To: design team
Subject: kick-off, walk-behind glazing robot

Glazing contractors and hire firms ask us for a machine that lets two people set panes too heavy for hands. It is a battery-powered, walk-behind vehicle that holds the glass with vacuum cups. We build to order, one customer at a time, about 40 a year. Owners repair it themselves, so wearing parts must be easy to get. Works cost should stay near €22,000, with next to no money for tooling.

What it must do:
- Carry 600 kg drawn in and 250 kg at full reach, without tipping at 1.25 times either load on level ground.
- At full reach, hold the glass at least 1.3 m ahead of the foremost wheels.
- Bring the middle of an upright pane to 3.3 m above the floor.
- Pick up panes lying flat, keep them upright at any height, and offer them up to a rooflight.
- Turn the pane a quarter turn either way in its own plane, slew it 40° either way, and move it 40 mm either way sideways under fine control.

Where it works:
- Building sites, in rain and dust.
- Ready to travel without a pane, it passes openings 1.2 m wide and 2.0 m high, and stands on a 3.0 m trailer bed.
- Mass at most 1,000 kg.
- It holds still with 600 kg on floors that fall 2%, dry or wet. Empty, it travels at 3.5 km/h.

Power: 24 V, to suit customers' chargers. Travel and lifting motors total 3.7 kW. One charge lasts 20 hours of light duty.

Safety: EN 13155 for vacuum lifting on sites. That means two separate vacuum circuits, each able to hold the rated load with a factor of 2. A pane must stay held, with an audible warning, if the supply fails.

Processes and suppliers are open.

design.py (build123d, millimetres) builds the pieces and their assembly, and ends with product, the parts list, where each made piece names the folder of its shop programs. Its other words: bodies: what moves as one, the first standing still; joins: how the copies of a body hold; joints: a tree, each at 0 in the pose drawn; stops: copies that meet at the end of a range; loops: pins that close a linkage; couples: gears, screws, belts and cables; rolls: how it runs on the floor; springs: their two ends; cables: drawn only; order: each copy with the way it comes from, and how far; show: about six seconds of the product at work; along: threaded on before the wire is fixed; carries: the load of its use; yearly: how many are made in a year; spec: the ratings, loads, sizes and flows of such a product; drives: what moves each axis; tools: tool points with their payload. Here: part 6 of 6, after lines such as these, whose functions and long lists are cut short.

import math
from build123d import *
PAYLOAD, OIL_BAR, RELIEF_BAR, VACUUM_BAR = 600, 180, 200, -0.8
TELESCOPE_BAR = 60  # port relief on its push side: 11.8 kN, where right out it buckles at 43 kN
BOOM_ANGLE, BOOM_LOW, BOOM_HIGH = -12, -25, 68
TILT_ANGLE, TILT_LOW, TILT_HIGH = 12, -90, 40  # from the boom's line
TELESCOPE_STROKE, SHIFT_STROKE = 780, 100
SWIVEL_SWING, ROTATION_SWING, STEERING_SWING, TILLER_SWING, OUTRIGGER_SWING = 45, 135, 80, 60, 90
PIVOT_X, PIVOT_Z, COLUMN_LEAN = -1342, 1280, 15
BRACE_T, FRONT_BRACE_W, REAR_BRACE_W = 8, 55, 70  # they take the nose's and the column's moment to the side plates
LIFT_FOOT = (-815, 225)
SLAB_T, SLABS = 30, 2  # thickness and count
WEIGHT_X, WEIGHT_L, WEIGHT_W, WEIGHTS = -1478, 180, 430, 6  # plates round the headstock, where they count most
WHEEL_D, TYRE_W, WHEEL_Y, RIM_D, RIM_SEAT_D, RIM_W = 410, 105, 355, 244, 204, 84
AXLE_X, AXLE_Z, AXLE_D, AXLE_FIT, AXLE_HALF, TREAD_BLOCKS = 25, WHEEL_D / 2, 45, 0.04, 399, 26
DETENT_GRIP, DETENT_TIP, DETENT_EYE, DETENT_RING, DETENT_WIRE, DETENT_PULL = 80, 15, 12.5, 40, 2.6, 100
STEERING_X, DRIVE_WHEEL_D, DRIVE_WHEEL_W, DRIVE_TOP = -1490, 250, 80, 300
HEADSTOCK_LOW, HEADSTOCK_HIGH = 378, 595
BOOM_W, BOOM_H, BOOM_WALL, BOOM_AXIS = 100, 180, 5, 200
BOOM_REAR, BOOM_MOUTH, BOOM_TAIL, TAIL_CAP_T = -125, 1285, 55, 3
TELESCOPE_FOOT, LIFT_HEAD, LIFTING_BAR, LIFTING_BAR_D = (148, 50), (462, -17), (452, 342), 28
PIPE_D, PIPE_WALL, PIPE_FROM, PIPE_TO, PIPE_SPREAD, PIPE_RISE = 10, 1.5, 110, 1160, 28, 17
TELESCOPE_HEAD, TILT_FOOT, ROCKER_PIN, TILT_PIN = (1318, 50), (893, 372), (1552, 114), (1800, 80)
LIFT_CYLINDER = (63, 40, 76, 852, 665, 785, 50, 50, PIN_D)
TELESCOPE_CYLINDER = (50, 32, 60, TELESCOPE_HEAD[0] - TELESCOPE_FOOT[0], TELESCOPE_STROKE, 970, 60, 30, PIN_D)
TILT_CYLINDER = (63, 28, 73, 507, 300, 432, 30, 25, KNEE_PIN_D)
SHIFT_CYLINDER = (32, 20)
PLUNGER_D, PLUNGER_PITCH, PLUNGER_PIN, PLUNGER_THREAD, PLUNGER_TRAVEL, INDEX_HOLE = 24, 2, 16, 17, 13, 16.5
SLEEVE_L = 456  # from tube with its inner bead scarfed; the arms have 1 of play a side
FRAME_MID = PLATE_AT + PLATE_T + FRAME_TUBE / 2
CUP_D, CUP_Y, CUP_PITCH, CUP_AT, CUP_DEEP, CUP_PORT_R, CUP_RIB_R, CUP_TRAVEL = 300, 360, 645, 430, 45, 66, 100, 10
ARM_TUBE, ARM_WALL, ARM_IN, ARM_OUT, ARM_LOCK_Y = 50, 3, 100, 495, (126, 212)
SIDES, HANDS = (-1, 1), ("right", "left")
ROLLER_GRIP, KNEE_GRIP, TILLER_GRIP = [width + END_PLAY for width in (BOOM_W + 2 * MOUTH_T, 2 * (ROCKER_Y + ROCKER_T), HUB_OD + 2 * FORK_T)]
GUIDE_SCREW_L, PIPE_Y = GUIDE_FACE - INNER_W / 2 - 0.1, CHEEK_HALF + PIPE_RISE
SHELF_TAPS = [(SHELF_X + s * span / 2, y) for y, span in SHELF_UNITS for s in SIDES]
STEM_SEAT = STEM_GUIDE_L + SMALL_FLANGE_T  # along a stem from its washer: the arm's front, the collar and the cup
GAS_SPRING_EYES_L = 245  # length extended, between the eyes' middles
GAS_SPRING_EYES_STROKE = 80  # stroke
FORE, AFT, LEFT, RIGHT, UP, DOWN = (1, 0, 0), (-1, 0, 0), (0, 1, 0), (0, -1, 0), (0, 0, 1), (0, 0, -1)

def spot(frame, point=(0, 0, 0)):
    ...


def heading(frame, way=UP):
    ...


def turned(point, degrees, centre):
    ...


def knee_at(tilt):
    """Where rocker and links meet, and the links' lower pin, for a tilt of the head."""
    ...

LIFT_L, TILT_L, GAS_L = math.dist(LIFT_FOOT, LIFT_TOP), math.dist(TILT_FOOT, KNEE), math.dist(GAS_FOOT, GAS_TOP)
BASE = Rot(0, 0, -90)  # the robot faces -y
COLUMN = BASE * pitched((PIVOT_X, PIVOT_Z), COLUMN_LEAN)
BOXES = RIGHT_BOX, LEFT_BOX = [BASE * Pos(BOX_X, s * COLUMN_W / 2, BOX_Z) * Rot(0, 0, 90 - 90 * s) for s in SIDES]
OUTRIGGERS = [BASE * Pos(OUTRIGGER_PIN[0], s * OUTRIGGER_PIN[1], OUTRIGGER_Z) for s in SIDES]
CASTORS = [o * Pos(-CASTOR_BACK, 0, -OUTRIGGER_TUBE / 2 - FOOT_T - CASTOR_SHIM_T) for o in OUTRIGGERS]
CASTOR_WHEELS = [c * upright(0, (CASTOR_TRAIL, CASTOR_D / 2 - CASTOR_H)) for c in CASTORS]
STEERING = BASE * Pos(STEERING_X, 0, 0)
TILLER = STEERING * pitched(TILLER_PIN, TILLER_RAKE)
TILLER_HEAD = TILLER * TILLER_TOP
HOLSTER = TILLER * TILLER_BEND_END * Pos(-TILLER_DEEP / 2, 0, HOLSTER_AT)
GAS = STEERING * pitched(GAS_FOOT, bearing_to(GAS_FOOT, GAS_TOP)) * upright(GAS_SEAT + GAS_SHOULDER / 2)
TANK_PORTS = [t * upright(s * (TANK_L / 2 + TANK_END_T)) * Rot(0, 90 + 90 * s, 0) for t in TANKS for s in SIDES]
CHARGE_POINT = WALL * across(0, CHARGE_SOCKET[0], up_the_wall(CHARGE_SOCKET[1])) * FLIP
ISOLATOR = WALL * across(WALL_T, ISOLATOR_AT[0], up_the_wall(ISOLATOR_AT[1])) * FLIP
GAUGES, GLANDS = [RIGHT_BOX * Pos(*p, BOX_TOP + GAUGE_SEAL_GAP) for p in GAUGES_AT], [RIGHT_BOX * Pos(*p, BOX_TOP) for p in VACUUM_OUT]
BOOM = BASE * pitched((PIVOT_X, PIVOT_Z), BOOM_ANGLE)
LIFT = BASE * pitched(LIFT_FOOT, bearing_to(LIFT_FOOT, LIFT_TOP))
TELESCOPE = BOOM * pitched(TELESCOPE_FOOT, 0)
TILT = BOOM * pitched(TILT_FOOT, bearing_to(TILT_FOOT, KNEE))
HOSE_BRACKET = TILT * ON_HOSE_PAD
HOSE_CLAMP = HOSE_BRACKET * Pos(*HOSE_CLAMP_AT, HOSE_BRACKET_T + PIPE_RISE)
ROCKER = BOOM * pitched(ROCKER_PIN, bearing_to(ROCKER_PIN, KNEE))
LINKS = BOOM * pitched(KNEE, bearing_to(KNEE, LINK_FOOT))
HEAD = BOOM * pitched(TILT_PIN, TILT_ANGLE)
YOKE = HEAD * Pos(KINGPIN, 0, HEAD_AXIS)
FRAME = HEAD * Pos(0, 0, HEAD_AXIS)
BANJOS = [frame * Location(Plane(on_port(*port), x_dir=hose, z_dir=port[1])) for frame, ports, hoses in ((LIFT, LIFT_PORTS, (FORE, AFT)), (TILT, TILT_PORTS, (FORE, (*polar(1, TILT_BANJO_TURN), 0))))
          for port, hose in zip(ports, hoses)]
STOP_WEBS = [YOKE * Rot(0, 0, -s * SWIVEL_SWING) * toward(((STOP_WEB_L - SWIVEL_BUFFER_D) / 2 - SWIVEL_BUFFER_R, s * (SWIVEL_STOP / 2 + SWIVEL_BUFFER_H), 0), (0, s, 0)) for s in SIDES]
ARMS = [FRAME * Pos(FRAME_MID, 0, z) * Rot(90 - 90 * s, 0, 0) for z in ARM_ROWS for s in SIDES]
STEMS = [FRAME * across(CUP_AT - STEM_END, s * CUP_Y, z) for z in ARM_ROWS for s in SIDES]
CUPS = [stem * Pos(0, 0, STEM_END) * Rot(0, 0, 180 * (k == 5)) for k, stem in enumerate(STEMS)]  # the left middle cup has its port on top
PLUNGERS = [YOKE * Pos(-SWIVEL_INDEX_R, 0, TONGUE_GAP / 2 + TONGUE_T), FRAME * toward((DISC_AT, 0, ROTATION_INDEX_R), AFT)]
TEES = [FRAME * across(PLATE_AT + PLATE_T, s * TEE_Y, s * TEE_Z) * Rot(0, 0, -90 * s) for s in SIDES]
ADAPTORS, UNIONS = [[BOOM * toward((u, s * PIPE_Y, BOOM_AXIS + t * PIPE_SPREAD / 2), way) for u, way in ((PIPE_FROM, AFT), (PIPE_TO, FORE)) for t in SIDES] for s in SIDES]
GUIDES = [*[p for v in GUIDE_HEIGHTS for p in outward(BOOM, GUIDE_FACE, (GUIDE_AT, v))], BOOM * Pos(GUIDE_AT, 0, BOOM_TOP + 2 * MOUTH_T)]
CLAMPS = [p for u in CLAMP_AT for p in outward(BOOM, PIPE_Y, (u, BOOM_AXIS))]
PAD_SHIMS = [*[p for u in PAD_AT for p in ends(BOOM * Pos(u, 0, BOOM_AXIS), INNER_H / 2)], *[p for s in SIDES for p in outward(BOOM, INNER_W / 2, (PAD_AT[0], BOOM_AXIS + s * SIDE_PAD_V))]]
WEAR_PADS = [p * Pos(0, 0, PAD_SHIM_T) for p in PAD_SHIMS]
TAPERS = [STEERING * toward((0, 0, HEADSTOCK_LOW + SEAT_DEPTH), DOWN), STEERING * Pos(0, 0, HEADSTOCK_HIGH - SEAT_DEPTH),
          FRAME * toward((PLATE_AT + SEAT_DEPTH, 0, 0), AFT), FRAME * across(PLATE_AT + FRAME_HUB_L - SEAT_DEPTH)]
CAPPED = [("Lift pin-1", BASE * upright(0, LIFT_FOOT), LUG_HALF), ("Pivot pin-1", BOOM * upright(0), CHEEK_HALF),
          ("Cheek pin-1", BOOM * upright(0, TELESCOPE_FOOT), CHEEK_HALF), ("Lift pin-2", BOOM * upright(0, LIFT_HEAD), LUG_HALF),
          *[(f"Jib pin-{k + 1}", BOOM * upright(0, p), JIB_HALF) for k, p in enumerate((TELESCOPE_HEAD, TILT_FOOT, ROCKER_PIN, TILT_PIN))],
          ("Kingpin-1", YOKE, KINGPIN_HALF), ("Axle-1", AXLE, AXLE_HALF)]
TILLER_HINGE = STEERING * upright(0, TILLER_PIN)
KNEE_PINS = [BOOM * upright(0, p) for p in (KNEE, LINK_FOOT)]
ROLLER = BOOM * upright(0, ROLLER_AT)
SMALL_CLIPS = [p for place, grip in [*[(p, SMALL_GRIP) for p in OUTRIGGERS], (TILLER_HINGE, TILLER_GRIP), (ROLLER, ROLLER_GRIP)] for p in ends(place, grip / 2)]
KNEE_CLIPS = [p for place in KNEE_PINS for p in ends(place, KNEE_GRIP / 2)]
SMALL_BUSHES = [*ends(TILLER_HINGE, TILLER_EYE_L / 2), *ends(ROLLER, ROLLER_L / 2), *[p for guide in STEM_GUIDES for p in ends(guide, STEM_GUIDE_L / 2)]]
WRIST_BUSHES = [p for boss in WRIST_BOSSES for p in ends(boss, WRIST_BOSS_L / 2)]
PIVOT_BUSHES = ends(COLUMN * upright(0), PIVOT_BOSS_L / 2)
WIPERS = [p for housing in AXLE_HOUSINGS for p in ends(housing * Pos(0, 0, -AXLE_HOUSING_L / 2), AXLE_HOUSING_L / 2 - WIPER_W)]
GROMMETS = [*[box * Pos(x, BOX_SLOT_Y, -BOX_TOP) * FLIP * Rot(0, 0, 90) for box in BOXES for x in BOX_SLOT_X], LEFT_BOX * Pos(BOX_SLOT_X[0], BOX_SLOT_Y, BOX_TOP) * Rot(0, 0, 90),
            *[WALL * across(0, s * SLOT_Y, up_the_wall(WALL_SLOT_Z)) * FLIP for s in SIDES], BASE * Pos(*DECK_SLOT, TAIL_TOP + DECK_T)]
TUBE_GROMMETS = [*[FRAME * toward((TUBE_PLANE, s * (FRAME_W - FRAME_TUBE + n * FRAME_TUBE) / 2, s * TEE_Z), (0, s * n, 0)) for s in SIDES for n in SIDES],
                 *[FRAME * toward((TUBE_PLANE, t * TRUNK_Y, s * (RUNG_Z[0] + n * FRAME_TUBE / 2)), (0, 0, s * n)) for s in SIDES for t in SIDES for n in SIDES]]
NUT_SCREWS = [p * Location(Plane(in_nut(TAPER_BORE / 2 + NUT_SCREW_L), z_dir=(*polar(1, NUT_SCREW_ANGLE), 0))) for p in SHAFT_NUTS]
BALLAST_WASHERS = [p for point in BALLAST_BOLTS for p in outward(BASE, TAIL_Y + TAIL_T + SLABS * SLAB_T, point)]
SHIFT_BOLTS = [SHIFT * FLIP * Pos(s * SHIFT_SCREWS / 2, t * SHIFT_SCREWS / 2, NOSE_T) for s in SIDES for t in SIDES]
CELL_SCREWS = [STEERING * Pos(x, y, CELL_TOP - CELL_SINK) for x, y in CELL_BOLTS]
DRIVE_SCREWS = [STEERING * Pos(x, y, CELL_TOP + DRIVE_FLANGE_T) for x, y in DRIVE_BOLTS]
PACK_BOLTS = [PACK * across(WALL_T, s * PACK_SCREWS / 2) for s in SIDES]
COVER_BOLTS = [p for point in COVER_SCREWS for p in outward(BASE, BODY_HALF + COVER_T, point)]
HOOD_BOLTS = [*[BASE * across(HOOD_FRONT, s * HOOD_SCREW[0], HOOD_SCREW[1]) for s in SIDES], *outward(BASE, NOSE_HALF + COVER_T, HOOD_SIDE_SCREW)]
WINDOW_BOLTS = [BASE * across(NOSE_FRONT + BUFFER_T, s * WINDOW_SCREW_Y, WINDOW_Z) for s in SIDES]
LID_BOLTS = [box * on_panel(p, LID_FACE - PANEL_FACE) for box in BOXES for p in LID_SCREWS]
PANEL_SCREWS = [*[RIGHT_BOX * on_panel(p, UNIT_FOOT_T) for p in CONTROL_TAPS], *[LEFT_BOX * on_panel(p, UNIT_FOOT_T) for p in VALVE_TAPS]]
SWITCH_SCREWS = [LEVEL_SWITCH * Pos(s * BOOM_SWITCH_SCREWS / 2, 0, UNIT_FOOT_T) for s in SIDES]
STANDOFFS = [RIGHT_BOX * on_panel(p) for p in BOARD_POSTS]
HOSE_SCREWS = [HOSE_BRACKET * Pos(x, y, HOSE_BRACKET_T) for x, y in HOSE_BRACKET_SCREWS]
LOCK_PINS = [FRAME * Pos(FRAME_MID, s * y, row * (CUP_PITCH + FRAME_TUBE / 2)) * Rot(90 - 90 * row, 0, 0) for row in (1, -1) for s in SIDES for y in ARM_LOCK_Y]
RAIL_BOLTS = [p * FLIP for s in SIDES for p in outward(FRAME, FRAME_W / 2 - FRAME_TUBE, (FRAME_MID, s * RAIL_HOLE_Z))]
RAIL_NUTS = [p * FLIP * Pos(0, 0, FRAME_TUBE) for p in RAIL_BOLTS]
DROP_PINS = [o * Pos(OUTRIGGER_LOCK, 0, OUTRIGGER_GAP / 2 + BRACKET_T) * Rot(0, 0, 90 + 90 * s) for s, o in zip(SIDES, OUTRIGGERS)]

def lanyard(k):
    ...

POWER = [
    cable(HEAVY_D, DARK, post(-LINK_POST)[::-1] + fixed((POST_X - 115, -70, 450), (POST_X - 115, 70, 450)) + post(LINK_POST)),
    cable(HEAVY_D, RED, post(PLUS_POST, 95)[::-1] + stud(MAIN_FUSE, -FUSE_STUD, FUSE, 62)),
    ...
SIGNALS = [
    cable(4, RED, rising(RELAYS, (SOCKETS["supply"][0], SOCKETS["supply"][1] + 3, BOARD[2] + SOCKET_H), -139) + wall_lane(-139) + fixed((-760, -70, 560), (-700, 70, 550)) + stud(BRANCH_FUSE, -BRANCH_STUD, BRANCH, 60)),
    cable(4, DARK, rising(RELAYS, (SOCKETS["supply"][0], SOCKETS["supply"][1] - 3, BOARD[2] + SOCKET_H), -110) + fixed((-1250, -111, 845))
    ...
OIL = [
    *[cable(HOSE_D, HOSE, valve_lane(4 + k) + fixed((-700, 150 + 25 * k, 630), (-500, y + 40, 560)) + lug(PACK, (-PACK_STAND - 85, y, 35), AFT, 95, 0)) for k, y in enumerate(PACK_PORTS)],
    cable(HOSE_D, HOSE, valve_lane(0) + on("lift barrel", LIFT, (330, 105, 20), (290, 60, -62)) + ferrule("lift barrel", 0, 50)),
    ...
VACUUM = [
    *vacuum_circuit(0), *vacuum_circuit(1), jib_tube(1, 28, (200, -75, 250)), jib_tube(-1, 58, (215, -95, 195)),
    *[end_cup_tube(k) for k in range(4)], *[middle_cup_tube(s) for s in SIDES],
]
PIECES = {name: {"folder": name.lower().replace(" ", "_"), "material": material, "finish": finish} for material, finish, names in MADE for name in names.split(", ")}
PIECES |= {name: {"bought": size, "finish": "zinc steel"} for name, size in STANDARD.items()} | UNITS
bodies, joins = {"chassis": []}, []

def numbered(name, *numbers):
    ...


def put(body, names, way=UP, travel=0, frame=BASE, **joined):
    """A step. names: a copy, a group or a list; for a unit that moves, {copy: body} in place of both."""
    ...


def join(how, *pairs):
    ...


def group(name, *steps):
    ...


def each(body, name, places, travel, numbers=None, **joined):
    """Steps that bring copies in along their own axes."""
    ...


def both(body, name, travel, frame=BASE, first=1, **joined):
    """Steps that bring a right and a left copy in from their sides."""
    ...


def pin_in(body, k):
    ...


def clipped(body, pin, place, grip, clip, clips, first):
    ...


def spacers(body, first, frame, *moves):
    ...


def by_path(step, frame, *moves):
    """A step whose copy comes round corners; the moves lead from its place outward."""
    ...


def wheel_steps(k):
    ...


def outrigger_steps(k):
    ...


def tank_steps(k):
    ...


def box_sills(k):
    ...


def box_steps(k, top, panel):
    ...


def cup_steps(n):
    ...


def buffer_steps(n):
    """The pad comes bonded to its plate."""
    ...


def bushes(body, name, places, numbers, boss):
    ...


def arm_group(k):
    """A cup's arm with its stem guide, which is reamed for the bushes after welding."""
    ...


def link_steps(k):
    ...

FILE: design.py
def taper(n, outer, inner, housing):
    join("press", (f"Taper cup-{n}", housing))
    return put({f"Taper cup-{n}": outer, f"Taper cone-{n}": inner}, None, UP, 30, TAPERS[n - 1])


def cylinder(name):
    return {f"{name} barrel-1": f"{name.lower()} barrel", f"{name} rod-1": f"{name.lower()} rod"}


def plunger(n, host, lock):
    return put({f"Plunger body-{n}": host, f"Plunger knob-{n}": lock}, None, UP, 30, PLUNGERS[n - 1])


WALLS, TAIL_PLATES, NOSE_PLATES, RAILS = ["Rear wall-1", "Front wall-1"], numbered("Tail plate", 1, 2), numbered("Nose plate", 1, 2), numbered("Rail", 1, 2)
KEELS, YOKE_PLATES, CUP_ARMS = numbered("Keel", 1, 2), ["Yoke index plate-1", "Yoke stop plate-1"], [*numbered("End arm", 1, 2, 3, 4), *numbered("Middle arm", 1, 2)]
# All welds are MAG fillets, TIG on the covers and boxes. Keels, nose, tail and hub plate are welded and bored on their own, and then welded in.
join("weld", ("Deck-1", "Column-1"), ("Window backing-1", "Bumper-1"), *[(keel, plate) for keel in KEELS for plate in ("Floor-1", *WALLS)], *[(plate, "Front wall-1") for plate in NOSE_PLATES],
     *[(piece, "Rear wall-1") for piece in ("Column-1", "Deck-1", *TAIL_PLATES)], *zip(CUP_ARMS[4:], RAILS))
join("snap", *[(f"Arm lock clip-{k + 1}", f"End sleeve-{2 - k // 4}") for k in range(len(LOCK_PINS))])  # the clip passes round the sleeve and snaps over its pin's tip
join("rests", ("Pendant-1", "Pendant holster-1"))
# Grommets hold by a second lip, which is not drawn; they stand as pressed in
order = [
    group("column", put("chassis", "Column-1"), put("chassis", "Pivot boss-1", LEFT, 110, weld="Column-1"),
          put("chassis", "Column cap-1", UP, 10, COLUMN, weld="Column-1"), put("chassis", "Column cap-2", DOWN, 10, COLUMN, weld="Column-1")),
    group("keels", put("chassis", numbered("Keel web", 1, 2)), *both("chassis", "Keel", 10, weld=numbered("Keel web", 1, 2))),
    group("nose", put("chassis", "Bumper-1"), put("chassis", "Window backing-1", AFT, 20), put("chassis", NOSE_PLATES, AFT, 20, weld="Bumper-1"),
          *[put("chassis", f"Axle housing-{k + 1}", way, 60, weld=NOSE_PLATES[k]) for k, way in enumerate((RIGHT, LEFT))]),
    group("tail", put("chassis", "Tail floor-1"), *[put("chassis", f"Tail weight-{k + 1}", UP, 20, weld=f"Tail weight-{k}" if k else "Tail floor-1") for k in range(WEIGHTS)],
          *both("chassis", "Tail plate", 20, weld="Tail floor-1"),
          *[by_path(put("chassis", numbered("Nut plate", k + 1, k + 3), weld=TAIL_PLATES[k]), BASE, (0, -2 * s, 0), (0, 0, 130)) for k, s in enumerate(SIDES)],
          put("chassis", "Tail end-1", AFT, 20, weld=[*TAIL_PLATES, "Tail floor-1"]),
          put("chassis", "Deck-1", UP, 20, weld=[*TAIL_PLATES, "Tail end-1"]), put("chassis", "Headstock-1", UP, 220, weld=["Deck-1", "Tail floor-1"]),
          put("chassis", numbered("Steering stop", 1, 2), UP, 10, weld="Deck-1")),
    group("chassis",
          put("chassis", "Floor-1"), put("chassis", "Rear wall-1", AFT, 20, weld="Floor-1"), put("chassis", "Front wall-1", FORE, 20, weld="Floor-1"), put("chassis", "@keels", UP, 620),
          *[put("chassis", f"Floor rib-{n}", UP, 20, weld=["Floor-1", f"Keel-{n}"]) for n in (1, 2)], put("chassis", numbered("Battery chock", 1, 2, 3, 4), UP, 10, weld="Floor-1"),
          put("chassis", "Front brace-1", AFT, 20, weld="Front wall-1"), put("chassis", "Rear brace-1", FORE, 20, weld="Rear wall-1"),
          *[put("chassis", f"Side plate-{k + 1}", way, 20, weld=["Floor-1", *WALLS, f"Floor rib-{k + 1}", "Front brace-1", "Rear brace-1"]) for k, way in enumerate((RIGHT, LEFT))],
          put("chassis", "@column", AFT, 30), put("chassis", "@nose", FORE, 20), put("chassis", "@tail", AFT, 300)),
    put("chassis", "@chassis"),
    *bushes("chassis", "Pivot bush", PIVOT_BUSHES, (1, 2), "Pivot boss-1"),
    *[put("chassis", f"Axle bush-{k + 1}", way, 50, press=f"Axle housing-{k + 1}") for k, way in enumerate((RIGHT, LEFT))],
    *[put("chassis", f"Axle wiper-{k + 1}", UP, 12, place, press=f"Axle housing-{k // 2 + 1}") for k, place in enumerate(WIPERS)],
    put("chassis", "Window plate-1", FORE, 10), *each("chassis", "Window screw", WINDOW_BOLTS, 15),
    *each("chassis", "Grommet", GROMMETS, 15, (6, 7), press="Rear wall-1"), put("chassis", "Grommet-8", UP, 15, press="Deck-1"),
    by_path(put("chassis", "Hose grommet-1", press="Front wall-1"), BASE, (15, 0, 0), (0, 0, 220)),
    *outrigger_steps(0), *outrigger_steps(1),

    put("chassis", "Charge socket-1", UP, 35, CHARGE_POINT), put("chassis", "Charge socket nut-1", DOWN, 35, CHARGE_POINT), put("chassis", "Charge cap-1", UP, 12, CHARGE_POINT, press="Charge socket-1"),
    put("chassis", "Isolator-1", DOWN, 25, ISOLATOR), put("chassis", "Isolator nut-1", UP, 20, ISOLATOR), put("chassis", "Isolator knob-1", UP, 25, ISOLATOR, press="Isolator-1"),
    put(cylinder("Lift"), None, FORE, 120, LIFT), *spacers("chassis", 9, BASE, (180, 0, 0), (0, 0, 600)), *pin_in("chassis", 0), *each("lift barrel", "Banjo fitting", BANJOS, 12, (1, 2)),
    *tank_steps(0), *tank_steps(1), by_path(put("chassis", "Power pack-1"), BASE, (-FRONT_BRACE_W - 5, 0, 0), (0, 0, 350)), *each("chassis", "Pack bolt", PACK_BOLTS, 25),
    put("chassis", numbered("Battery", 1, 2), UP, 560), put("chassis", numbered("Tie rod", 1, 2, 3, 4), UP, 20), put("chassis", numbered("Tie nut", 5, 6, 7, 8), DOWN, 20),
    group("shelf", put("chassis", "Battery shelf-1"),
          put("chassis", [*numbered("Vacuum pump", 1, 2), *numbered("Vacuum valve", 1, 2), "Main contactor-1", "Main fuse-1", "Branch fuse-1", "Charge fuse-1"], UP, 10),
          put("chassis", numbered("Shelf screw", *range(1, len(SHELF_TAPS) + 1)), UP, 12)),
    put("chassis", "@shelf", UP, 350), put("chassis", numbered("Tie nut", 1, 2, 3, 4), UP, 20),

    by_path(put({"Shift barrel-1": "chassis", "Shift rod-1": "axle"}, None), BASE, (0, 135, 0), (0, 0, 150)), *each("chassis", "Shift bolt", SHIFT_BOLTS, 25),
    put("axle", "Axle-1", LEFT, 600),
    group("shift arm", put("axle", "Axle collar-1"), put("axle", "Shift arm-1", LEFT, 30, weld="Axle collar-1")),
    put("axle", "@shift arm", RIGHT, 150), put("axle", "Shift nut-1", RIGHT, 25), put("axle", "Axle collar-2", LEFT, 150),
    *[put("axle", f"Cross pin-{n}", DOWN, 65, press=[f"Axle collar-{n}", "Axle-1"]) for n in (1, 2)],
    *wheel_steps(0), *wheel_steps(1),

    taper(1, "chassis", "steering", "Headstock-1"), taper(2, "chassis", "steering", "Headstock-1"),
    group("steering shaft", put("steering", "Steering shaft-1"), put("steering", "Drive flange-1", DOWN, 20, weld="Steering shaft-1")),
    group("drive", put({"Drive housing-1": "steering", "Drive motor-1": "steering", "Drive wheel-1": "drive wheel"}, None),
          put("steering", "Load cell-1", UP, 10), *each("steering", "Cell screw", CELL_SCREWS, 50), put("steering", "@steering shaft", UP, 10), *each("steering", "Drive bolt", DRIVE_SCREWS, 30),
          put("steering", "Grease shield-1", UP, 280)),
    put("steering", "@drive", DOWN, 300), put("steering", "Grease shield-2", UP, 60), put("steering", "Shaft nut-1", UP, 60), *each("steering", "Nut screw", NUT_SCREWS, 12, [1]),
    group("tiller fork", put("steering", "Tiller hub-1"), put("steering", "Tiller fork-1", RIGHT, 10, weld="Tiller hub-1"),
          put("steering", numbered("Tiller stop", 1, 2), LEFT, 10, weld="Tiller fork-1"), put("steering", "Tiller fork-2", LEFT, 10, weld=["Tiller hub-1", *numbered("Tiller stop", 1, 2)]),
          put("steering", "Gas spring boss-1", LEFT, 20, weld="Tiller fork-2"), put("steering", "Tiller switch-1", RIGHT, 15), put("steering", "Tiller switch nut-1", RIGHT, 40)),
    put("steering", "@tiller fork", UP, 50), put("steering", "Cross pin-3", FORE, 65, press=["Tiller hub-1", "Steering shaft-1"]),
    group("tiller", put("tiller", "Tiller bar-1"), put("tiller", "Tiller eye-1", LEFT, 60, weld="Tiller bar-1"), put("tiller", "Gas spring boss-2", LEFT, 10, weld="Tiller bar-1"),
          put("tiller", "Pendant holster-1", AFT, 10, weld="Tiller bar-1"), *both("tiller", "Holster side", 10, weld="Pendant holster-1"),
          *bushes("tiller", "Small bush", SMALL_BUSHES, (1, 2), "Tiller eye-1"),
          put("tiller", ["Tiller head-1", "Tiller throttle-1", "Tiller keys-1", "Belly button-1"], UP, 65, TILLER_HEAD),
          put("tiller", numbered("Head screw", 1, 2), LEFT, 25), put("tiller", "Tiller grommet-1", FORE, 10, TILLER, press="Tiller bar-1")),
    put("tiller", "@tiller", UP, 90, TILLER), *clipped("steering", "Tiller pin-1", TILLER_HINGE, TILLER_GRIP, "Circlip 20", SMALL_CLIPS, 5),
    put({"Gas spring tube-1": "gas spring tube", "Gas spring rod-1": "gas spring rod"}, None, LEFT, 20),
    put("steering", "Shoulder screw-1", LEFT, 25), put("tiller", "Shoulder screw-2", LEFT, 25), put("tiller", ["Pendant-1", "Pendant stop-1"], UP, 65, HOLSTER),
    *[step for k in range(SLABS) for step in both("chassis", "Ballast slab", 20, first=2 * k + 1)],
    *each("chassis", "Ballast washer", BALLAST_WASHERS, 10), *each("chassis", "Ballast bolt", BALLAST_WASHERS, 95),

    group("cover", put("chassis", "Cover top-1"), put("chassis", "Right bevel-1", RIGHT, 10, weld="Cover top-1"), put("chassis", "Left bevel-1", LEFT, 10, weld="Cover top-1"),
          put("chassis", "Cover skirt-1", RIGHT, 10, weld="Right bevel-1"), put("chassis", "Cover skirt-2", LEFT, 10, weld="Left bevel-1"),
          put("chassis", "Cover front-1", FORE, 10, weld=["Cover top-1", "Right bevel-1", "Left bevel-1", *numbered("Cover skirt", 1, 2)])),
    group("hood", put("chassis", "Hood-1"), *both("chassis", "Hood side", 10, weld="Hood-1")),

    *box_steps(0, "Control top-1", "Control panel-1"), *box_steps(1, "Valve top-1", "Valve panel-1"), put("chassis", "Grommet-5", UP, 15, press="Valve top-1"),
    *each("chassis", "Tube gland", GLANDS, 10), *[by_path(put("chassis", nut), BASE, (0, 0, -30), *[(20, 0, 0)] * (k == 1), (0, -180, 0)) for k, nut in enumerate(numbered("Gland nut", 1, 2))],
    put("chassis", "Traction controller-1", RIGHT, 190), put("chassis", "Valve block-1", LEFT, 190), *each("chassis", "Panel screw", PANEL_SCREWS, 12),
    put("chassis", numbered("Valve lever", 1, 2, 3, 4), UP, 80),
    *each("chassis", "Standoff", STANDOFFS, 10), put("chassis", "Relay board-1", RIGHT, 180), *each("chassis", "Board screw", STANDOFFS, 10),
    put("chassis", "Stop button-1", UP, 50), *[put("chassis", [f"Vacuum gauge-{n}", f"Gauge seal-{n}"], UP, 50) for n in (1, 2)],
    *[by_path(put("chassis", nut), BASE, (0, 0, -48), (0, -140, 0)) for nut in ("Stop button nut-1", "Gauge nut-1")],
    by_path(put("chassis", "Gauge nut-2"), BASE, (0, 0, -48), (20, 0, 0), (0, -140, 0)),
    put("chassis", [*numbered("Vacuum lamp", 1, 2), "Overload lamp-1", "Reserve lamp-1", "Sounder-1"], UP, 40),
    *[by_path(put("chassis", nut), BASE, (0, 0, -40), (0, -90, 0)) for nut in (*numbered("Lamp nut", 1, 2, 3, 4), "Sounder nut-1")],

    group("boom", put("boom", "Outer boom-1"), put("boom", numbered("Boom tail side", 1, 2), AFT, 10, BOOM, weld="Outer boom-1"),
          put("boom", "Boom tail cap-1", AFT, 60, BOOM, weld=["Outer boom-1", *numbered("Boom tail side", 1, 2)]),
          *[step for name in ("Cheek shim", "Lift lug", "Mouth plate") for step in both("boom", name, 10, weld="Outer boom-1")],
          *[put("boom", f"{name}-{k + 1}", way, 10, weld=f"{host}-{k + 1}") for name, host in (("Cheek", "Cheek shim"), ("Clamp pad", "Mouth plate")) for k, way in enumerate((RIGHT, LEFT))],
          put("boom", "Switch pad-1", LEFT, 10, weld="Outer boom-1"), put("boom", "Lifting bar-1", UP, 60, BOOM, weld=numbered("Lift lug", 1, 2)), put("boom", "Mouth bridge-1", UP, 10, BOOM, weld=["Outer boom-1", *numbered("Mouth plate", 1, 2)]),
          *[put("boom", f"Guide boss-{k + 1}", UP, 10, GUIDES[k], weld=host) for k, host in enumerate([*numbered("Mouth plate", 1, 2, 1, 2), "Mouth bridge-1"])]),
    group("jib", put("jib", "Inner boom-1"), put("jib", "Inner boom cap-1", FORE, 10, BOOM, weld="Inner boom-1"), *both("jib", "Jib plate", 10, weld="Inner boom-1"),
          *each("jib", "Pad shim", PAD_SHIMS, 12), *each("jib", "Wear pad", WEAR_PADS, 12, press="Inner boom-1")),
    group("roller", put("roller", "Roller-1"), *bushes("roller", "Small bush", SMALL_BUSHES, (3, 4), "Roller-1")),
    group("telescope", put("boom", "@boom"), put("jib", "@jib", FORE, 1400, BOOM),
          put("roller", "@roller", DOWN, 70, BOOM), *clipped("boom", "Roller pin-1", ROLLER, ROLLER_GRIP, "Circlip 20", SMALL_CLIPS, 7), *each("boom", "Guide screw", GUIDES, 35),
          put(cylinder("Telescope"), None, DOWN, 220, BOOM), *spacers("boom", 1, BOOM, (0, 0, -200)), *pin_in("boom", 2), *spacers("jib", 5, BOOM, (0, 0, -120)), *pin_in("jib", 4)),
    put("boom", "@telescope", UP, 250, BOOM), *pin_in("boom", 1), *spacers("boom", 3, BOOM, (0, 0, -80), (0, 150, 0)), *pin_in("boom", 3),
    put("boom", "Boom switch-1", LEFT, 10), *each("boom", "Switch screw", SWITCH_SCREWS, 15),
    *each("boom", "Clamp base", CLAMPS, 10), *[put("boom", numbered("Boom pipe", 2 * k + 1, 2 * k + 2), way, 10, clamp=numbered("Clamp base", k + 1, k + 3)) for k, way in enumerate((RIGHT, LEFT))],
    *each("boom", "Clamp cap", CLAMPS, 10), *each("boom", "Clamp screw", CLAMPS, 40),
    *[put("boom", f"{name}-{k + 1}", UP, 20, place, crimp=f"Boom pipe-{first + k % 2}") for name, places, first in (("Tube adaptor", ADAPTORS, 1), ("Pipe union", UNIONS, 3)) for k, place in enumerate(places)],

    group("rocker", put("rocker", "Wrist boss-1"), *both("rocker", "Rocker plate", 20, weld="Wrist boss-1"),
          put("rocker", "Rocker web-1", DOWN, 30, ROCKER, weld=numbered("Rocker plate", 1, 2)), *bushes("rocker", "Wrist bush", WRIST_BUSHES, (1, 2), "Wrist boss-1")),
    put("rocker", "@rocker", UP, 300, BOOM), *pin_in("jib", 6),
    put(cylinder("Tilt"), None, UP, 100, BOOM), *spacers("jib", 7, BOOM, (0, 0, 120)), *pin_in("jib", 5),
    group("knuckle", put("knuckle", "Wrist boss-2"), *both("knuckle", "Knuckle side", 20, weld="Wrist boss-2"),
          put("knuckle", "Lower tongue-1", FORE, 100, HEAD, weld=numbered("Knuckle side", 1, 2)),
          put("knuckle", "Knuckle face-1", UP, 100, HEAD, weld=["Lower tongue-1", *numbered("Knuckle side", 1, 2)]),
          put("knuckle", "Swivel stop-1", FORE, 20, HEAD, weld="Knuckle face-1"), put("knuckle", "Upper tongue-1", UP, 20, HEAD, weld=["Knuckle face-1", *numbered("Knuckle side", 1, 2)]),
          *bushes("knuckle", "Wrist bush", WRIST_BUSHES, (3, 4), "Wrist boss-2"),
          *[step for n in (1, 2) for step in buffer_steps(n)]),
    put("knuckle", "@knuckle", FORE, 120, BOOM), *pin_in("jib", 7),
    group("links", put("links", "Link tie-1"), *link_steps(0), *link_steps(1)),
    put("links", "@links", UP, 150, BOOM), *clipped("rocker", "Knee pin-1", KNEE_PINS[0], KNEE_GRIP, "Circlip 25", KNEE_CLIPS, 1),
    *clipped("knuckle", "Knee pin-2", KNEE_PINS[1], KNEE_GRIP, "Circlip 25", KNEE_CLIPS, 3),
    put("tilt barrel", "Hose bracket-1", UP, 10, HOSE_BRACKET), *each("tilt barrel", "Hose bracket screw", HOSE_SCREWS, 20), *each("tilt barrel", "Banjo fitting", BANJOS, 12, (3, 4)),

    *[put("tilt barrel", name, UP, travel, HOSE_CLAMP) for name, travel in (("Hose clamp base-1", 10), ("Hose clamp cap-1", 10), ("Clamp screw-5", 40))],
    group("yoke", put("yoke", "Yoke disc-1"), put("yoke", "Spindle-1", FORE, 20, FRAME, weld="Yoke disc-1"),
          put("yoke", YOKE_PLATES, AFT, 10, FRAME, weld="Yoke disc-1"), put("yoke", "Wrist boss-3", UP, 80, FRAME, weld=YOKE_PLATES),
          *each("yoke", "Stop web", STOP_WEBS, 60, weld=YOKE_PLATES), *bushes("yoke", "Wrist bush", WRIST_BUSHES, (5, 6), "Wrist boss-3")),
    put("yoke", "@yoke", FORE, 140, FRAME), *pin_in("knuckle", 8), plunger(1, "knuckle", "swivel lock"),

    group("hub plate", put("frame", "Centre plate-1"), put("frame", "Frame hub-1", FORE, 20, FRAME, weld="Centre plate-1")), *[arm_group(k) for k in range(6)],
    group("frame", put("frame", "@hub plate"), put("frame", RAILS, FORE, 10, FRAME, weld="Centre plate-1"),
          put("frame", numbered("Inner rung", 1, 2), FORE, 70, FRAME, weld=[*RAILS, "Centre plate-1"]), put("frame", numbered("Outer rung", 1, 2), FORE, 70, FRAME, weld=RAILS),
          put("frame", numbered("End sleeve", 1, 2), FORE, 70, FRAME, weld=RAILS), put("frame", "@arm 5", RIGHT, 10), put("frame", "@arm 6", LEFT, 10),
          put("frame", "Rotation stop-1", AFT, 15, FRAME, weld="Centre plate-1"),
          *[put("frame", f"Crush tube-{k + 1}", UP, 65, place, weld=RAILS[k % 2]) for k, place in enumerate(RAIL_BOLTS)],
          taper(3, "frame", "yoke", "Frame hub-1"), taper(4, "frame", "yoke", "Frame hub-1"),  # after the last weld and the coat
          *each("frame", "Rail bolt", RAIL_BOLTS, 85), *each("frame", "Rail nut", RAIL_NUTS, 25)),
    put("yoke", "Grease shield-3", FORE, 80, FRAME), put("frame", "@frame", FORE, 90, FRAME), put("yoke", "Grease shield-4", FORE, 20, FRAME),
    put("yoke", "Shaft nut-2", FORE, 20, FRAME), *each("yoke", "Nut screw", NUT_SCREWS, 12, [2]), plunger(2, "yoke", "rotation lock"),
    *[put("frame", f"@arm {k + 1}", LEFT, SLEEVE_L / 2 - ARM_IN + 10, ARMS[k]) for k in range(4)],
    *[put("frame", [f"Arm lock pin-{n}", f"Arm lock clip-{n}"], UP, 75, place) for n, place in enumerate(LOCK_PINS, 1)],
    *[put("frame", f"Arm plug-{k + 1}", LEFT, 20, ARMS[k], press=arm) for k, arm in enumerate(CUP_ARMS)],
    *[step for k in range(6) for step in bushes("frame", "Small bush", SMALL_BUSHES, (5 + 2 * k, 6 + 2 * k), f"Stem guide-{k + 1}")],
    *[put("frame", f"Tube grommet-{n}", UP, 10, TUBE_GROMMETS[n - 1], press=host) for n, host in enumerate(numbered("Rail", 1, 1, 2, 2) + numbered("Inner rung", *[1] * 4, *[2] * 4), 1)],
    *each("frame", "Tube tee", TEES, 10), *each("frame", "Tee screw", TEES, 30),
    put("frame", [*numbered("Feed tee", 1, 2), *numbered("Tube tie", 1, 2)], FORE, 80, FRAME), put("boom", numbered("Tube tie", 3, 4), RIGHT, 20),
    *[step for n in range(1, 7) for step in cup_steps(n)],

    put("chassis", "@cover", FORE, 400), *each("chassis", "Cover screw", COVER_BOLTS, 12),
    put("chassis", "@hood", UP, 130), *each("chassis", "Cover screw", COVER_BOLTS + HOOD_BOLTS, 12, range(5, 9)),
    *[put("chassis", f"Lid gasket-{k + 1}", LEFT, 15, box, glue=[f"Box shell-{k + 1}", *box_sills(k)]) for k, box in enumerate(BOXES)],
    *both("chassis", "Box lid", 15), *each("chassis", "Lid screw", LID_BOLTS, 12),
]


# Axes

def hinge(name, on, moves, place, way=UP, swing=None, **more):
    return {"name": name, "type": "hinge", "on": on, "moves": moves, "at": spot(place), "axis": heading(place, way), **({"range": list(swing)} if swing else {}), **more}


def slide(name, on, moves, place, way, stroke, **more):
    return {"name": name, "type": "slide", "on": on, "moves": moves, "at": spot(place), "axis": heading(place, way), "range": [round(v, 2) for v in stroke], **more}


def loop(a, b, place):
    return {"between": [a, b], "at": spot(place), "axis": heading(place)}


def stroke_left(size, length):
    return size[3] - length, size[3] + size[4] - length


def push(size, relief=RELIEF_BAR):
    return round(OIL_BAR * relief / RELIEF_BAR / 10 * math.pi / 4 * size[0] ** 2, -2)


def oil_drive(name, size, speed, lever=1, relief=RELIEF_BAR):
    """A cylinder's ratings on the side that takes the load (rod 0: it pushes), at working and relief pressure; a hinge's lever is in metres."""
    per_bar = math.pi / 4 * (size[0] ** 2 - size[1] ** 2) / 10 * lever
    return {"joint": name.lower(), "by": list(cylinder(name)), "rated": round(OIL_BAR * relief / RELIEF_BAR * per_bar, -2), "peak": round(relief * per_bar, -2), "speed": speed, "brake": True}


def pipe_flow(medium, bar, s, t):
    mouths = [spot(BOOM, (u, s * PIPE_Y, BOOM_AXIS + t * PIPE_SPREAD / 2)) for u in (PIPE_FROM + 3, PIPE_TO - 3)]
    return {"of": medium, "bar": bar, "in": mouths[0], "out": mouths[1], "bore": 6}


LIFT_LEVER = (math.dist(LIFT_FOOT, turned(LIFT_HEAD, BOOM_ANGLE + 1, (PIVOT_X, PIVOT_Z))) - LIFT_L) / math.radians(1000)
TILT_LEVER = min(math.dist(TILT_FOOT, knee_at(tilt - 0.5)[0]) - math.dist(TILT_FOOT, knee_at(tilt + 0.5)[0]) for tilt in range(TILT_LOW, TILT_HIGH + 1)) / math.radians(1000)  # the least of its range
joints = [
    hinge("steering", "chassis", "steering", STEERING * Pos(0, 0, HEADSTOCK_HIGH), UP, (-STEERING_SWING, STEERING_SWING)),
    hinge("travel", "steering", "drive wheel", STEERING * Pos(0, 0, DRIVE_WHEEL_D / 2), LEFT),
    hinge("tiller", "steering", "tiller", TILLER, RIGHT, (0, TILLER_SWING), holds_by=["Tiller bar-1", "Tiller stop-1"]),  # the gas spring holds it upright on its stop; lowered, the hand holds it
    hinge("gas spring foot", "steering", "gas spring tube", GAS),
    slide("gas spring", "gas spring tube", "gas spring rod", GAS * Pos(GAS_L, 0, 0), FORE, [GAS_SPRING_EYES_L - pushed - GAS_L for pushed in (GAS_SPRING_EYES_STROKE, 0)]),
    slide("shift", "chassis", "axle", BASE * Pos(AXLE_X, 0, AXLE_Z), LEFT, (-SHIFT_STROKE / 2, SHIFT_STROKE / 2)),
    hinge("lift", "chassis", "boom", BOOM, RIGHT, (BOOM_LOW - BOOM_ANGLE, BOOM_HIGH - BOOM_ANGLE)),
    hinge("lift foot", "chassis", "lift barrel", LIFT, RIGHT), slide("lift stroke", "lift barrel", "lift rod", LIFT * Pos(LIFT_CYLINDER[5], 0, 0), FORE, stroke_left(LIFT_CYLINDER, LIFT_L)),
    slide("telescope", "boom", "jib", BOOM * Pos(BOOM_MOUTH, 0, BOOM_AXIS), FORE, (0, TELESCOPE_STROKE)),
    hinge("telescope foot", "boom", "telescope barrel", TELESCOPE, RIGHT),
    slide("telescope stroke", "telescope barrel", "telescope rod", TELESCOPE * Pos(TELESCOPE_CYLINDER[5], 0, 0), FORE, (0, TELESCOPE_STROKE)),
    hinge("roller", "boom", "roller", ROLLER),
    hinge("tilt", "jib", "knuckle", HEAD, RIGHT, (TILT_LOW - TILT_ANGLE, TILT_HIGH - TILT_ANGLE)),
    hinge("rocker", "jib", "rocker", ROCKER, RIGHT), hinge("knee", "rocker", "links", LINKS, RIGHT),
    hinge("tilt foot", "jib", "tilt barrel", TILT, RIGHT), slide("tilt stroke", "tilt barrel", "tilt rod", TILT * Pos(TILT_CYLINDER[5], 0, 0), FORE, stroke_left(TILT_CYLINDER, TILT_L)),
    slide("swivel lock", "knuckle", "swivel lock", PLUNGERS[0], UP, (0, PLUNGER_TRAVEL)),
    hinge("swivel", "knuckle", "yoke", YOKE, UP, (-SWIVEL_SWING, SWIVEL_SWING), after={"swivel lock": PLUNGER_TRAVEL}, holds_by=["Plunger knob-1", "Yoke index plate-1"]),
    slide("rotation lock", "yoke", "rotation lock", PLUNGERS[1], UP, (0, PLUNGER_TRAVEL)),
    hinge("rotation", "yoke", "frame", FRAME * Pos(FRAME_MID, 0, 0), FORE, (-ROTATION_SWING, ROTATION_SWING), after={"rotation lock": PLUNGER_TRAVEL}, holds_by=["Plunger knob-2", "Centre plate-1"]),
    *[slide(f"cup {k + 1}", "frame", f"cup {k + 1}", stem, DOWN, (0, CUP_TRAVEL)) for k, stem in enumerate(STEMS)],
]
for k, (s, hand) in enumerate(zip(SIDES, HANDS)):
    joints += [
        hinge(f"{hand} wheel", "axle", f"{hand} wheel", BASE * Pos(AXLE_X, s * WHEEL_Y, AXLE_Z), LEFT),
        slide(f"{hand} drop pin", "chassis", f"{hand} drop pin", DROP_PINS[k], UP, (0, DETENT_PULL), comes_out=True),
        hinge(f"{hand} outrigger", "chassis", f"{hand} outrigger", OUTRIGGERS[k], (0, 0, -s), (0, OUTRIGGER_SWING), after={f"{hand} drop pin": DETENT_PULL}, holds_by=[f"Drop pin-{k + 1}", f"Outrigger arm-{k + 1}"]),
        hinge(f"{hand} castor", f"{hand} outrigger", f"{hand} castor", CASTORS[k]), hinge(f"{hand} castor wheel", f"{hand} castor", f"{hand} castor wheel", CASTOR_WHEELS[k]),
    ]

product = {
    "name": "Glazing robot, 600 kg, six cups",
    "yearly": 40,
    "pieces": PIECES,
    "bodies": bodies,
    "joins": joins,
    "joints": joints,
    "loops": [loop("lift rod", "boom", CAPPED[3][1]), loop("telescope rod", "jib", CAPPED[4][1]), loop("links", "knuckle", KNEE_PINS[1]), loop("tilt rod", "rocker", KNEE_PINS[0]),
              loop("gas spring rod", "tiller", GAS * Pos(GAS_L, 0, 0))],
    "couples": [{"follows": "roller", "drive": "telescope", "between": ["Roller-1", "Inner boom-1"], "friction": True}],
    "stops": [*[{"joint": "steering", "at": s * STEERING_SWING, "between": [f"Tiller fork-{n}", f"Steering stop-{3 - n}"]} for s, n in ((1, 1), (-1, 2))],
              {"joint": "tiller", "at": 0, "between": ["Tiller bar-1", "Tiller stop-1"]}, {"joint": "tiller", "at": TILLER_SWING, "between": ["Tiller bar-1", "Tiller stop-2"]},
              *[{"joint": f"{hand} outrigger", "at": at, "between": [f"Outrigger arm-{k + 1}", f"Outrigger stop-{k + 1}"]} for k, hand in enumerate(HANDS) for at in (0, OUTRIGGER_SWING)],
              *[{"joint": "swivel", "at": s * SWIVEL_SWING, "between": [f"Stop web-{n}", f"Swivel buffer-{n}"]} for n, s in enumerate(SIDES, 1)],
              *[{"joint": "rotation", "at": s * ROTATION_SWING, "between": ["Rotation stop-1", "Yoke disc-1"]} for s in SIDES]],
    "springs": [{"copy": f"Cup spring-{k + 1}", "from": ["frame", spot(stem, (0, 0, STEM_SEAT))], "to": [f"cup {k + 1}", spot(CUPS[k])]} for k, stem in enumerate(STEMS)],
    "rolls": {"along": heading(BASE, FORE), "wheels": [["right wheel", "Tyre-1"], ["left wheel", "Tyre-2"], ["travel", "Drive wheel-1"]], "driven_by": "travel"},
    "drives": [{"joint": "travel", "by": ["Drive housing-1", "Drive wheel-1"], "rated": 150, "peak": 300, "speed": 510, "brake": True},
               oil_drive("Shift", SHIFT_CYLINDER, 10), oil_drive("Lift", (LIFT_CYLINDER[0], 0), 4, LIFT_LEVER),
               oil_drive("Telescope", (TELESCOPE_CYLINDER[0], 0), 50, relief=TELESCOPE_BAR), oil_drive("Tilt", TILT_CYLINDER, 8, TILT_LEVER)],
    # Between the two the load cell keeps to the chart: under 800 N on the drive wheel only what lessens the load's moment still moves. The telescope draws in,
    #   and the boom switch lets the boom rise if it is above level, or sink if it is below.
    # It travels at creep speed unless both vacuum valves stand released, and with a pane on dry floors that fall 2 % at most. The outriggers are swung out before a pane goes overhead.
    "tools": [{"on": "Centre plate-1", "at": spot(FRAME, (CUP_AT + CUP_DEEP, 0, 0)), "payload_kg": PAYLOAD}],
    # Supply rails, all from two 12 V 120 Ah batteries in series:
    #   motion, 24 V, by 35 mm2 through the 250 A main fuse, the isolator and the main contactor: the power pack (120 A) and the traction controller (80 A, 120 A peak)
    #   control, 24 V 10 A, from behind the isolator through the 15 A branch fuse, by 2.5 mm2 to the relay board. Its four fuses keep apart circuit A and circuit B (5 A each),
    #     the sounder (2 A) and the controls (5 A, cores of 0.75 mm2). No key or stop takes the vacuum away; the isolator switches all off
    #   reserve, 9 V 10 mA, from a cell on the board: the sounder alone, if the supply fails while a valve grips
    #   charging, 28.8 V 15 A, from the socket in the rear wall by 6 mm2 through the 30 A charge fuse; the charger stands outside
    # Stop chain: key switch, the box's stop button, the charge socket's pilot contact and the pendant's stop button, in series. Their own contacts feed the main contactor's coil,
    #   the controller's enable, the solenoids and the pack's starter.
    # Traction motor: controller M1 and M2, two 35 mm2 leads through the deck. Its brake and speed sensor: the controller's socket, five cores beside them.
    # Tiller switch: three cores to the board, and on to the controller's dead-man input. Load cell: four cores to the board, relay K8. Boom switch: five cores, by way of the left box.
    # Pack motor: its starter contactor, whose coil the board feeds from any motion button or from the valve block's lever switch, two cores.
    # Eight valve solenoids, 1.25 A: the pendant's buttons by way of the board, thirteen cores to the pendant and eleven to the valve block.
    # Vacuum pumps, 2.5 A: relays K1 and K2, two cores each. Valve units, with their position contacts, top-up and alarm switches: eleven cores each; K3 and K4 together release.
    #   K5 proves that both circuits hold, K6 that both are released; without either, K7 locks the boom and K9 sounds.
    # Four lamps and the sounder: two cores each from the board.
    # Throttle, belly switch, key switch, two release keys and grip key: eleven cores from the tiller head to the board, and eight on to the controller.
    "cables": [*POWER, *SIGNALS, *OIL, *VACUUM, lanyard(0), lanyard(1)],
    "order": order,
    "show": [{"move": {"travel": 270, "lift": 14}, "seconds": 1.2},
             {"move": {"lift": 62, "telescope": TELESCOPE_STROKE, "tilt": -62}, "seconds": 1.8},
             {"move": {"rotation lock": PLUNGER_TRAVEL, "swivel lock": PLUNGER_TRAVEL}, "seconds": 0.2},
             {"move": {"rotation": 90, "swivel": 22.5, "shift": 50}, "seconds": 1.3},
             {"move": {"rotation": 0, "swivel": 0, "shift": 0}, "seconds": 1},
             {"move": {"rotation lock": 0, "swivel lock": 0}, "seconds": 0.2},
             {"move": {"lift": 0, "telescope": 0, "tilt": 0, "steering": 40}, "seconds": 1.6}],
    "carries": [{"on": numbered("Cup pad", *range(1, 7)), "newtons": round(PAYLOAD * 9.81)}],
    "spec": {"grams": 790000, "volts": 24, "watts": 3700, "run_hours": 20,
             "work": [{"drive": "lift stroke", "by": "fluid", "out": "lift", "travel": BOOM_HIGH - BOOM_LOW, "rated": push(LIFT_CYLINDER)},
                      {"drive": "tilt stroke", "by": "fluid", "out": "tilt", "travel": TILT_HIGH - TILT_LOW, "rated": push(TILT_CYLINDER)},
                      {"drive": "telescope stroke", "by": "fluid", "out": "telescope", "travel": TELESCOPE_STROKE, "newtons": round(PAYLOAD * 9.81), "rated": push(TELESCOPE_CYLINDER, TELESCOPE_BAR)}],
             "flows": [*[pipe_flow("oil", OIL_BAR, 1, t) for t in SIDES], *[pipe_flow("air", VACUUM_BAR, -1, t) for t in SIDES],
                       *[{"of": "air", "bar": VACUUM_BAR, "in": spot(a, (0, 24, 18)), "out": spot(b, (0, 24, 18)), "bore": 5} for a, b in (TANK_PORTS[:2], TANK_PORTS[2:])]]},
}
